Hand-over note, visit to a saddlery wholesaler

The customer supplies riding schools and tack shops and wants a loose ring snaffle, the bit that lies in a horse's mouth and takes the reins. Many of their horses fight bits that press on one point of the tongue or poke up at the palate. They expect to sell about 5,000 a year, in one size to begin with.

What they need:

- **Mouth size:** 127 mm (5 in) between the rings, within 2 mm, measured with the bit drawn straight. It is sold in the trade's 18 mm thickness, gauged where the rings pass through.
- **Rings:** the standard 65 mm opening, for a cheek strap and a rein. Each ring must run right round through the mouthpiece, and swing at least 90° each way from in line with it.
- **Feel:** each side follows its own rein, at least 45° either way from straight, without locking. Pressure is spread over the tongue, with no single peak.
- **Strength:** a frightened horse can put 400 N on a rein, and nothing may stay bent. Samples will be pulled ring to ring at 1.5 kN; they may deform, but must not come apart.
- **Mass:** 320 g at most, complete.
- **Mouth contact:** whatever lies on the tongue should warm quickly and encourage chewing. No lead or cadmium, and no edge that can cut lips or tongue.
- **Looks:** golden on the tongue and again at the outer ends of the mouthpiece, where it shows from the side; bright silver elsewhere. The colours must outlast years of chewing and polishing.
- **Environment:** saliva, grass juice, wet tack rooms and daily rinsing, with no maintenance.
- **Cost:** no more than €25 to make, packed, with the tooling written off in the first year.

How it is made, and by whom, is open.

---

The hard case is a straight pull. With 400 N on both reins, the whole force runs from ring to ring through every link. In normal riding the pull is lower, but the links rub all day, wet and without grease. So I need a chain that is strong in line, free to fold, and smooth wherever a lip or tongue can reach.

**How many joints**

A straight bar can't let each side follow its own rein. One joint in the middle can, but at 45° a side it makes a 90° peak, and its 67 mm arms push that peak 67 × sin 45° = 47 mm ahead of the line between the rings. That is the poke the customer complains of. With a short centre link the fold is shared between two joints. The arms are then about 57 mm and reach 40 mm, and a blunt link lies on the tongue instead of a point. I take two joints.

For the joints I consider forks with cross pins. They fold in one plane only, and add two pins that can work loose in a horse's mouth. Plain chain links need no pins, also give some movement in the second plane, and rinse clean. Each side bar, or cannon, therefore ends in an eye that passes through a hole in the centre link, the lozenge.

**Gold where it touches, steel where it pulls**

Plating would give the colours cheaply, but chewing and buffing wear it through. The golden parts have to be solid. A mouthpiece all in bronze would put costly metal where nobody asks for it, and its eyes would be harder to close by welding. So the lozenge is tin bronze CuSn10, which needs no lead and runs well against steel. The cannons and rings are 316 stainless, and each cannon carries a small cap of C260 brass on its outer end.

The lozenge is an olive, 36 mm long, 12.5 mm wide and 15 mm high. Its two parallel 7.5 mm holes lie 20 mm apart, so both joints fold in the same plane. Each hole leaves 18 − 13.75 = 4.25 mm of bronze at the tip, and about 3.6 mm above and below. The eye is 20 mm outside with a 9.5 mm hole. Its front is 5.25 mm thick and about 6 mm high, which leaves room to turn in the lozenge. The hole edges are rounded, R1.6 in the lozenge and R2 in the eye.

From the eye the cannon narrows to a 10 mm neck, then grows to 18 mm at the ring. A parallel 18 mm bar over that taper would add about 2.8 cm³, or 23 g a side, and break the mass limit. In a straight pull the neck sees only 400 / 78.5 = 5 MPa. Even if the whole rein bent it, on the 34 mm arm to the bore, it would see 400 × 34 / 98.17 = 139 MPa, against a yield of about 205. So its size is a matter of feel and of flowing into the eye.

**Ring wire**

The opening is fixed at 65 mm, so only the wire is mine to choose. A ring pulled across its diameter bends most under the load, with a moment of F·R/π.

- 6 mm wire: 400 × 35.5 / π = 4,520 N·mm over 21.2 mm³ gives 213 MPa. Annealed 316 yields at about 205, so it may stay bent.
- 7 mm wire: 400 × 36 / π = 4,580 N·mm over 33.7 mm³ gives 136 MPa, or nearly 150 with the wire's curvature.
- 8 mm wire adds about 23 g a ring, and takes the bit past 320 g even after the larger bores are cut.

It is 7 mm.

**A curved wire in a short hole**

The ring runs through a cross bore in the cannon's thick end, the butt. Over 18 mm of length the inside of the ring curves by 9² / (2 × 32.5) = 1.25 mm. A straight 8.5 mm bore would leave 0.25 mm of play, and the wire would bear on the edges of its mouths. I keep 8 mm of straight throat and open both ends on R8. The wire now touches where the slopes agree: y / 32.5 = (y − 4) / 8, so y = 5.3 mm from the middle, well inside the mouths. The flare is the same all round, because the ring also swings about the bore. The lips are rounded to R0.5.

The brass starts 4.5 mm beyond the bore's axis, so that gold reaches the edge of each mouth. That leaves only 0.25 mm of steel between the throat and the butt's face, with no room to sink a socket there. So the cannon carries a spigot, 13.9 mm across and 2 mm long, and the cap carries the socket. There is then 2.25 mm of steel behind the throat, and in a straight pull the wire bears on steel. The braze only has to hold the cap.

**Making 5,000 a year**

Forging dies cost more than wax dies, and would leave the lozenge's holes to machine. With tooling written off in one year, I choose investment casting for cannons and lozenges. The cannon is cast in CF3M, the low-carbon casting grade of 316, and annealed so that it bends and welds. It is solid, since the mass allows it and a hollow would need a core. Its eye is cast open as a hook, the metal feeds in at the heavy butt, and the cap's seat is turned. The lozenge is cast with its holes, then tumbled and buffed. Caps are turned from bar. Rings are coiled from stock wire and cut into single turns, with the ends offset by 14 mm. The free end has to pass beside the butt, which takes 9 + 3.5 = 12.5 mm. Nothing is bought in beyond wire, bar, casting metal, rubber guards and welding and brazing supplies.

**Order of assembly**

1. Braze a cap to each cannon with cadmium-free silver alloy. Only then cut the ring bore, so that its flared mouths run through steel and brass in one pass. The cap can go on at any angle.
2. Turn each hook about 110° through its lozenge hole and press it shut. Slide the lozenge aside and TIG weld the seam. The seam lies 130° round from the bearing front, beside the neck, away from the rubbing face.
3. Wind each open ring a good half turn through its bore, press it flat, weld it and grind the weld flush.
4. Buff, then passivate the steel with mild citric acid, as nitric would attack the bronze and brass. Last, stretch a rubber guard over each ring onto its cannon.

**Check against the brief**

- Mouth width 127 ± 2 mm: met. It is 2 × 49 + 36 − 7 = 127 mm with the wires centred in their bores, and about 127.8 mm pulled hard.
- 18 mm thickness: met at the ring, with 17.9 mm on the bore's axis and the full 18 mm just outside it.
- 65 mm ring opening: met.
- Ring movement: the bare ring swings 165° one way and 176° the other with the mouthpiece straight. The rubber guards will stop it sooner, so the 90° must be tried with them on. The bore lets the ring run right round; each ground weld has to be tried through it.
- Fold of 45° either way: the bare bit folds 111° and 114° for one side alone. With both sides folded, the butts meet at 90°. The rubber guards will meet sooner, so the 45°, without locking, must be tried with them on.
- Pressure spread: two joints and a blunt link serve it; to be tested on horses.
- 400 N without set: to be tested. The ring works out below yield. I estimate 75 MPa at the lozenge's tip, against a yield of about 130. The welds and the steel behind the bore need the pull test.
- 1.5 kN without parting: to be tested. The rings will probably stay oval, and the lozenge's holes may bed in. My estimate for its tip grows to 75 × 1500 / 400 = 281 MPa, above the bronze's strength of about 250. That sum ignores how the metal yields and shares the load, so the tip's breaking load must be worked out before release, and the tip made thicker if it falls short.
- 320 g: to be checked. The metal comes to 284 g, which leaves 320 − 284 = 36 g for the pair of rubber guards described below, and a pair must be weighed.
- Warm metal on the tongue: the bronze serves it, but the steel eyes beside it can touch the tongue too. Steel warms slowly, so there the need is missed; bronze cannons would cost more and be harder to weld, and I ask the buyer whether steel eyes will do. Whether horses chew more is to be tested.
- No lead or cadmium: met by the choice of alloys and braze. The bronze and the brass are both ordered lead-free, since standard CuSn10 and C260 may hold a little.
- Edges: met; the smallest radius is the R0.5 at the bore mouths. A lip can still be caught in those mouths, so there the need is missed until the guards are worked out.
- Lasting colours: met against wear, with solid metals, though the bronze is a little redder than the brass caps. The rubber guards show beside the rings and can't be bright silver, and the steel eyes aren't golden where they touch the tongue. So there the look is missed, and the buyer has to be asked about the colour of both.
- Saliva and rinsing with no maintenance: to be tested over time. Nothing needs oil, but the gold parts will dull between polishes, and saliva may draw zinc from the brass and redden it. The rubber may perish in time.
- €25: not costed; metal, labour, packing and tooling must all be priced before release. Casting in place of forging, steel for most of the mass and plain turned caps all serve it, while the two guards add to it.

There are three weak spots, and I accept only the last as it stands. Wear gathers in the softer lozenge, which can't be replaced because the eyes are welded. A tip worn through would part the bit under a rein, so a wear test must show that it lasts for years, and a pull on the worn tips must set the thickness at which the bit is scrapped, to be stated with each one sold. If it wears sooner, the tip must be thicker, at the cost of room to fold. The model below still lacks the guards and any thicker tip, and it can't be released before the guards are added and the wear test is passed. The flared mouths are nearly 12 by 10 mm round a 7 mm wire, and a loose lip could be caught there. Each side therefore needs a soft rubber bit guard between lip and ring. Its hole must stretch over the 79 mm ring and close again on the cannon, so that the guard stays beside the ring, yet leaves the ring its 90° and each side its 45°. Its shape and rubber have still to be worked out. And a pulled wire clears the brass by only about 0.15 mm, so the bore must be cut true to the cap's seat.

design.py (build123d, millimetres) builds the pieces and their assembly, and ends with product, the parts list, where each made piece names the folder of its shop programs. Its other words: bodies: what moves as one, the first standing still; joins: how the copies of a body hold; joints: a tree, each at 0 in the pose drawn; order: each copy with the way it comes from, and how far; show: about six seconds of the product at work; stands: false if it is held, hung or bolted down; set: formed after fitting; carries: the load of its use; yearly: how many are made in a year; spec: the ratings, loads, sizes and flows of such a product; turn: leaves its place by turning.

FILE: design.py
"""Double-jointed loose ring snaffle: a chain of ring, cannon, lozenge, cannon and ring."""
from math import atan, cos, degrees, radians, sin, tau

from build123d import *

MOUTH_WIDTH = 127

# Ring: the standard 65 mm inside, for a cheek strap and a rein
WIRE_D, RING_ID = 7, 65
RING_R = (RING_ID + WIRE_D) / 2
COIL_PITCH, WIND_TURNS = 14, 0.57  # offset of its open ends, and the turns that thread it in
COIL_SLOPE = degrees(atan(COIL_PITCH / (tau * RING_R)))
WIRE_BEVEL = 2.5  # on both ends, so that the weld reaches the wire's core

# Lozenge
LOZENGE_L, LOZENGE_W, LOZENGE_H = 36, 12.5, 15
HOLE_D, HOLE_PITCH, HOLE_ROUND = 7.5, 20, 1.6

# Cannon, along x from the centre of its eye
EYE_PITCH, EYE_PLAY = 35, 1  # a pull draws the eyes apart by their play
EYE_D, EYE_H, EYE_HOLE_D, EYE_ROUND = 20, 8.5, 9.5, 2
SEAM_AT = 130  # the eye is cast as a hook, whose tip is welded beside the neck, so many degrees from the bearing front
HOOK_CENTRE, HOOK_TURN = (3, 2.5), 110  # the turn that threads the open hook through the lozenge
NECK_X, NECK_D = 15, 10
TAPER_FROM, TAPER_TO, TAPER_BLEND = 18.5, 48, 45
BUTT_X, BUTT_D = 53.5, 18  # the standard 18 mm thickness at the ring
BORE_D, THROAT_L = 8.5, 8
FLARE_R, LIP_ROUND = 8, 0.5  # the mouths curve away faster than the ring, so that it clears their lips; alike all round
BORE_X = (MOUTH_WIDTH + WIRE_D - EYE_PITCH - EYE_PLAY) / 2

# End cap and its brazed seat
CAP_H, CROWN_R, CORNER_R = 4.5, 18, 2.5
SOCKET_D, SPIGOT_L, BRAZE_PLAY, SEAT_CHAMFER = 14, 2, 0.1, 0.3
SPIGOT_D, SOCKET_DEPTH = SOCKET_D - BRAZE_PLAY, SPIGOT_L + BRAZE_PLAY

# Oval sections (x, width, height) of the lozenge, and of the eye up to the neck
LOZENGE_END = [(-LOZENGE_L / 2, 0, 0), (-17, 4, 7.5), (-14.5, 6.5, 13), (-10.5, 8.5, 14.7), (-5, 11.5, 14.9)]
LOZENGE_ROWS = [*LOZENGE_END, (0, LOZENGE_W, LOZENGE_H), *[(-x, w, h) for x, w, h in reversed(LOZENGE_END)]]
EYE_FRONT = [(-EYE_D / 2 * cos(a), EYE_D * sin(a), EYE_H * sin(a)) for a in map(radians, (0, 30, 60, 90))]
EYE_ROWS = [*EYE_FRONT, (4, 18, 9), (9, 12.5, 9.5), (12, 10.5, 9.9), (NECK_X, NECK_D, NECK_D)]

LEAN, RISE, DROOP = 8, 1.5, 4.3
WIRE_X = BORE_X - 0.4  # the curved wire lies off centre in the throat

# Movement
FOLD_X = 10.5  # a cannon folds about the front of its eye, inside the lozenge's hole
FOLD = [-114, 111]  # until the eye meets the lozenge's flanks; with both cannons folded, the butts meet at 90
ROCK = [-8, 8]  # sideways and in twist
SWING = [-165, 176]  # until the ring meets the lozenge
REIN_PEAK, TEST_PULL = 400, 1500


def oval_loft(rows, tangents, steps=28):
    """A smooth body along x, lofted through ovals that follow the rows."""
    guide = Edge.make_spline([Vector(row) for row in rows], [way.normalized() for way in tangents], scale=False)
    sections = []
    with BuildPart() as body:
        for step in range(steps + 1):
            x, width, height = (round(size, 4) for size in guide @ (step / steps))
            if width:
                with BuildSketch(Plane.YZ.offset(x)) as oval:
                    Ellipse(width / 2, height / 2)
            sections.append(oval.sketch if width else Vertex(x, 0, 0))
        loft(sections)
    return body.part


def ring_bore():
    """The ring's passage along y: a drilled throat that opens on a radius into each mouth."""
    reach, length = BORE_D / 2 + FLARE_R, THROAT_L + 2 * FLARE_R
    with BuildPart() as bore:
        with BuildSketch():
            Rectangle(reach, BUTT_D + 2 * LIP_ROUND, align=(Align.MIN, Align.CENTER))
            with Locations((reach, 0)):
                SlotOverall(length, 2 * FLARE_R, rotation=90, mode=Mode.SUBTRACT)
        revolve(axis=Axis.Y)
    return bore.part


def make_ring():
    """One turn of wire, closed by a TIG butt weld that is ground flush."""
    with BuildPart() as ring:
        Torus(RING_R, WIRE_D / 2)
    return ring.part


def make_lozenge():
    """An olive with a rounded cross hole for each eye."""
    nose = Vector(0, 1, 1.8)
    with BuildPart() as lozenge:
        add(oval_loft(LOZENGE_ROWS, [nose, -nose]))
        with Locations(Plane.XZ), GridLocations(HOLE_PITCH, 0, 2, 1):
            Hole(HOLE_D / 2)
        fillet(lozenge.faces().filter_by(GeomType.CYLINDER).edges().filter_by(GeomType.BSPLINE), HOLE_ROUND)
    return lozenge.part


def eye():
    """The cannon's closed eye, flowing into its neck."""
    with BuildPart() as body:
        add(oval_loft(EYE_ROWS, [Vector(0, EYE_D, EYE_H), Vector(1, 0, 0)]))
        Hole(EYE_HOLE_D / 2)
        fillet(body.faces().filter_by(GeomType.CYLINDER).edges().filter_by(GeomType.BSPLINE), EYE_ROUND)
    return body.part


def taper():
    """The cannon from its neck to its butt."""
    with BuildPart() as body:
        with BuildSketch(-Plane.XZ) as section:
            Polygon((NECK_X, 0), (BUTT_X, 0), (BUTT_X, BUTT_D / 2), (TAPER_TO, BUTT_D / 2),
                    (TAPER_FROM, NECK_D / 2), (NECK_X, NECK_D / 2), align=None)
            fillet(section.vertices().filter_by_position(Axis.X, TAPER_FROM, TAPER_TO), TAPER_BLEND)
        revolve(axis=Axis.X)
    return body.part


def make_cannon():
    """A solid side bar; its eye is closed through the lozenge and TIG welded beside the neck."""
    with BuildPart() as cannon:
        add([eye(), taper()])
        # Spigot: it centres the cap and bridges the bore, so that steel carries the rein
        with BuildSketch(Plane.YZ.offset(BUTT_X)):
            Circle(SPIGOT_D / 2)
        extrude(amount=SPIGOT_L)
        chamfer(cannon.edges().sort_by(Axis.X)[-1], SEAT_CHAMFER)
        # Ring bore with rounded lips
        add(Pos(BORE_X, 0) * ring_bore(), mode=Mode.SUBTRACT)
        mouths = cannon.edges().filter_by(GeomType.BSPLINE)
        fillet(mouths.filter_by_position(Axis.X, TAPER_FROM, BUTT_X - LIP_ROUND), LIP_ROUND)
    return cannon.part


def make_end_cap():
    """A shallow dome, flush with the butt."""
    with BuildPart() as cap:
        with BuildSketch(Plane.XZ) as section:
            Rectangle(BUTT_D / 2, CAP_H, align=Align.MIN)
            with Locations((0, CAP_H - CROWN_R)):
                Circle(CROWN_R, mode=Mode.INTERSECT)
            fillet(section.vertices().group_by(Axis.X)[-1].sort_by(Axis.Y)[-1], CORNER_R)
            Rectangle(SOCKET_D / 2, SOCKET_DEPTH, align=Align.MIN, mode=Mode.SUBTRACT)
            chamfer(section.vertices().group_by(Axis.Y)[0].sort_by(Axis.X)[0], SEAT_CHAMFER)
        revolve(axis=Axis.Z)
        # Both mouths of the ring bore notch the rim; they are cut through cap and cannon together, after brazing
        add(Pos(0, 0, BORE_X - BUTT_X) * ring_bore(), mode=Mode.SUBTRACT)
        notches = cap.edges().filter_by(GeomType.BSPLINE)
        fillet(notches.filter_by(lambda edge: edge.center().length > BUTT_D / 2 - LIP_ROUND), LIP_ROUND)
    return cap.part


# Places, left and right
sides = [Rot(0, 0, 180), Rot(0, 0, 0)]
lozenge_at = Pos(0, 0, LOZENGE_H / 2) * Rot(LEAN, 0, 0)
fold_at = [lozenge_at * side * Pos(FOLD_X, 0) * Rot(0, -RISE, 0) for side in sides]
cannon_at = [place * Pos(EYE_PITCH / 2 - FOLD_X, 0) for place in fold_at]
bore_at = [place * Pos(BORE_X, 0) for place in cannon_at]
wire_at = [(place * Pos(WIRE_X, 0)).position for place in cannon_at]
ring_at = [Pos(wire) * side * Rot(0, DROOP, 0) * Pos(RING_R, 0) for wire, side in zip(wire_at, sides)]

if __name__ == "__main__":
    lozenge, cannon, cap, ring = make_lozenge(), make_cannon(), make_end_cap(), make_ring()
    assembly = Compound(children=[
        lozenge_at * lozenge,  # Lozenge-1
        *[place * cannon for place in cannon_at],  # Cannon
        *[place * Pos(BUTT_X, 0) * Rot(0, 90, 0) * cap for place in cannon_at],  # End cap
        *[place * ring for place in ring_at],  # Ring
    ])


def link(name, kind, on, moves, place, swing):
    """A slack link that keeps no setting: the rider's hand swings it by the rein, and it falls back."""
    return {"name": name, "type": kind, "on": on, "moves": moves, "at": place.position,
            "axis": -place.y_axis.direction, "range": swing, "slack": True, "holds_by": "hand"}


def hook_on(number, place):
    """The plain cap is brazed on and the ring bore cut; then the hook's tip goes into the lozenge's hole and is turned through it."""
    outward, group = place.x_axis.direction, f"capped cannon {number}"
    brazing = [{"put": [f"Cannon-{number}"]}, {"put": [f"End cap-{number}"], "from": outward, "travel": CAP_H}]
    turn = {"at": (place * Pos(HOOK_CENTRE)).position, "axis": place.z_axis.direction, "angle": HOOK_TURN}
    return [{"group": group, "steps": brazing}, {"put": [f"@{group}"], "turn": turn, "from": outward, "travel": EYE_D}]


def wind_in(number, place):
    """The open ring is wound a good half turn through its bore."""
    axis = (place * Rot(COIL_SLOPE, 0, 0)).z_axis.direction
    path = [axis * WIND_TURNS * COIL_PITCH, axis * (BUTT_D + WIRE_D)]
    return {"put": [f"Ring-{number}"], "path": path, "lead": COIL_PITCH, "at": place.position}


product = {
    "name": "Double-jointed loose ring snaffle",
    "yearly": 5000,
    "pieces": {
        "Lozenge": {"folder": "lozenge", "material": "phosphor bronze", "finish": "polished brass"},
        # Cast in the low-carbon grade CF3M and solution annealed, so that it bends, brazes and welds
        "Cannon": {"folder": "cannon", "material": "stainless steel 316", "finish": "polished stainless steel", "set": True},
        "End cap": {"folder": "end_cap", "material": "brass C260", "finish": "polished brass"},
        "Ring": {"folder": "ring", "material": "stainless steel 316", "finish": "polished stainless steel", "set": True},
    },
    "bodies": {
        "lozenge": ["Lozenge-1"],
        "left cannon": ["Cannon-1", "End cap-1"], "right cannon": ["Cannon-2", "End cap-2"],
        "left ring": ["Ring-1"], "right ring": ["Ring-2"],
    },
    # The solder is a cadmium-free silver braze; each eye and each ring is also TIG welded to itself
    "joins": [["End cap-1", "Cannon-1", "solder"], ["End cap-2", "Cannon-2", "solder"]],
    "joints": [
        link("left fold", "ball", "lozenge", "left cannon", fold_at[0], {"turn": FOLD, "tilt": ROCK, "lean": ROCK}),
        link("right fold", "ball", "lozenge", "right cannon", fold_at[1], {"turn": FOLD, "tilt": ROCK, "lean": ROCK}),
        # Each ring also runs 360 degrees through its bore and rocks through 17 in the flared mouths
        link("left swing", "hinge", "left cannon", "left ring", bore_at[0], SWING),
        link("right swing", "hinge", "right cannon", "right ring", bore_at[1], SWING),
    ],
    # Eyes and rings are closed as they go on, welded with their neighbour slid aside, and ground flush;
    # buffing and passivating follow, and the guards, which are still to be modelled, go on last
    "order": [{"put": ["Lozenge-1"]}, *hook_on(1, cannon_at[0]), *hook_on(2, cannon_at[1]), wind_in(1, ring_at[0]), wind_in(2, ring_at[1])],
    "show": [
        {"move": {"left swing": 90, "right swing": 90}, "seconds": 1.2},
        {"move": {"left fold.turn": 45, "right fold.turn": 45, "left swing": 45, "right swing": 45}, "seconds": 1.2},
        {"move": {"left fold.turn": 75, "right fold.turn": 10, "left swing": 15, "right swing": 80}, "seconds": 1},
        {"move": {"left fold.turn": 10, "right fold.turn": 75, "left swing": 80, "right swing": 15}, "seconds": 1.3},
        {"move": {"left fold.turn": 0, "right fold.turn": 0, "left swing": 0, "right swing": 0}, "seconds": 1.3},
    ],
    "stands": False,  # it hangs in the bridle
    # The reins pull backward and fold the bit over the tongue; here the same pull runs straight through it
    "carries": [{"on": ["Ring-1"], "newtons": REIN_PEAK, "way": [-1, 0, 0]}, {"on": ["Ring-2"], "newtons": REIN_PEAK, "way": [1, 0, 0]}],
    "spec": {
        "size": [283, 79, 18], "grams": 284,
        # A pull on samples only: no link may break, but the rings may stay oval
        "loads": [{"on": "Ring-1", "newtons": TEST_PULL, "way": [-1, 0, 0]}, {"on": "Ring-2", "newtons": TEST_PULL, "way": [1, 0, 0]}],
    },
}
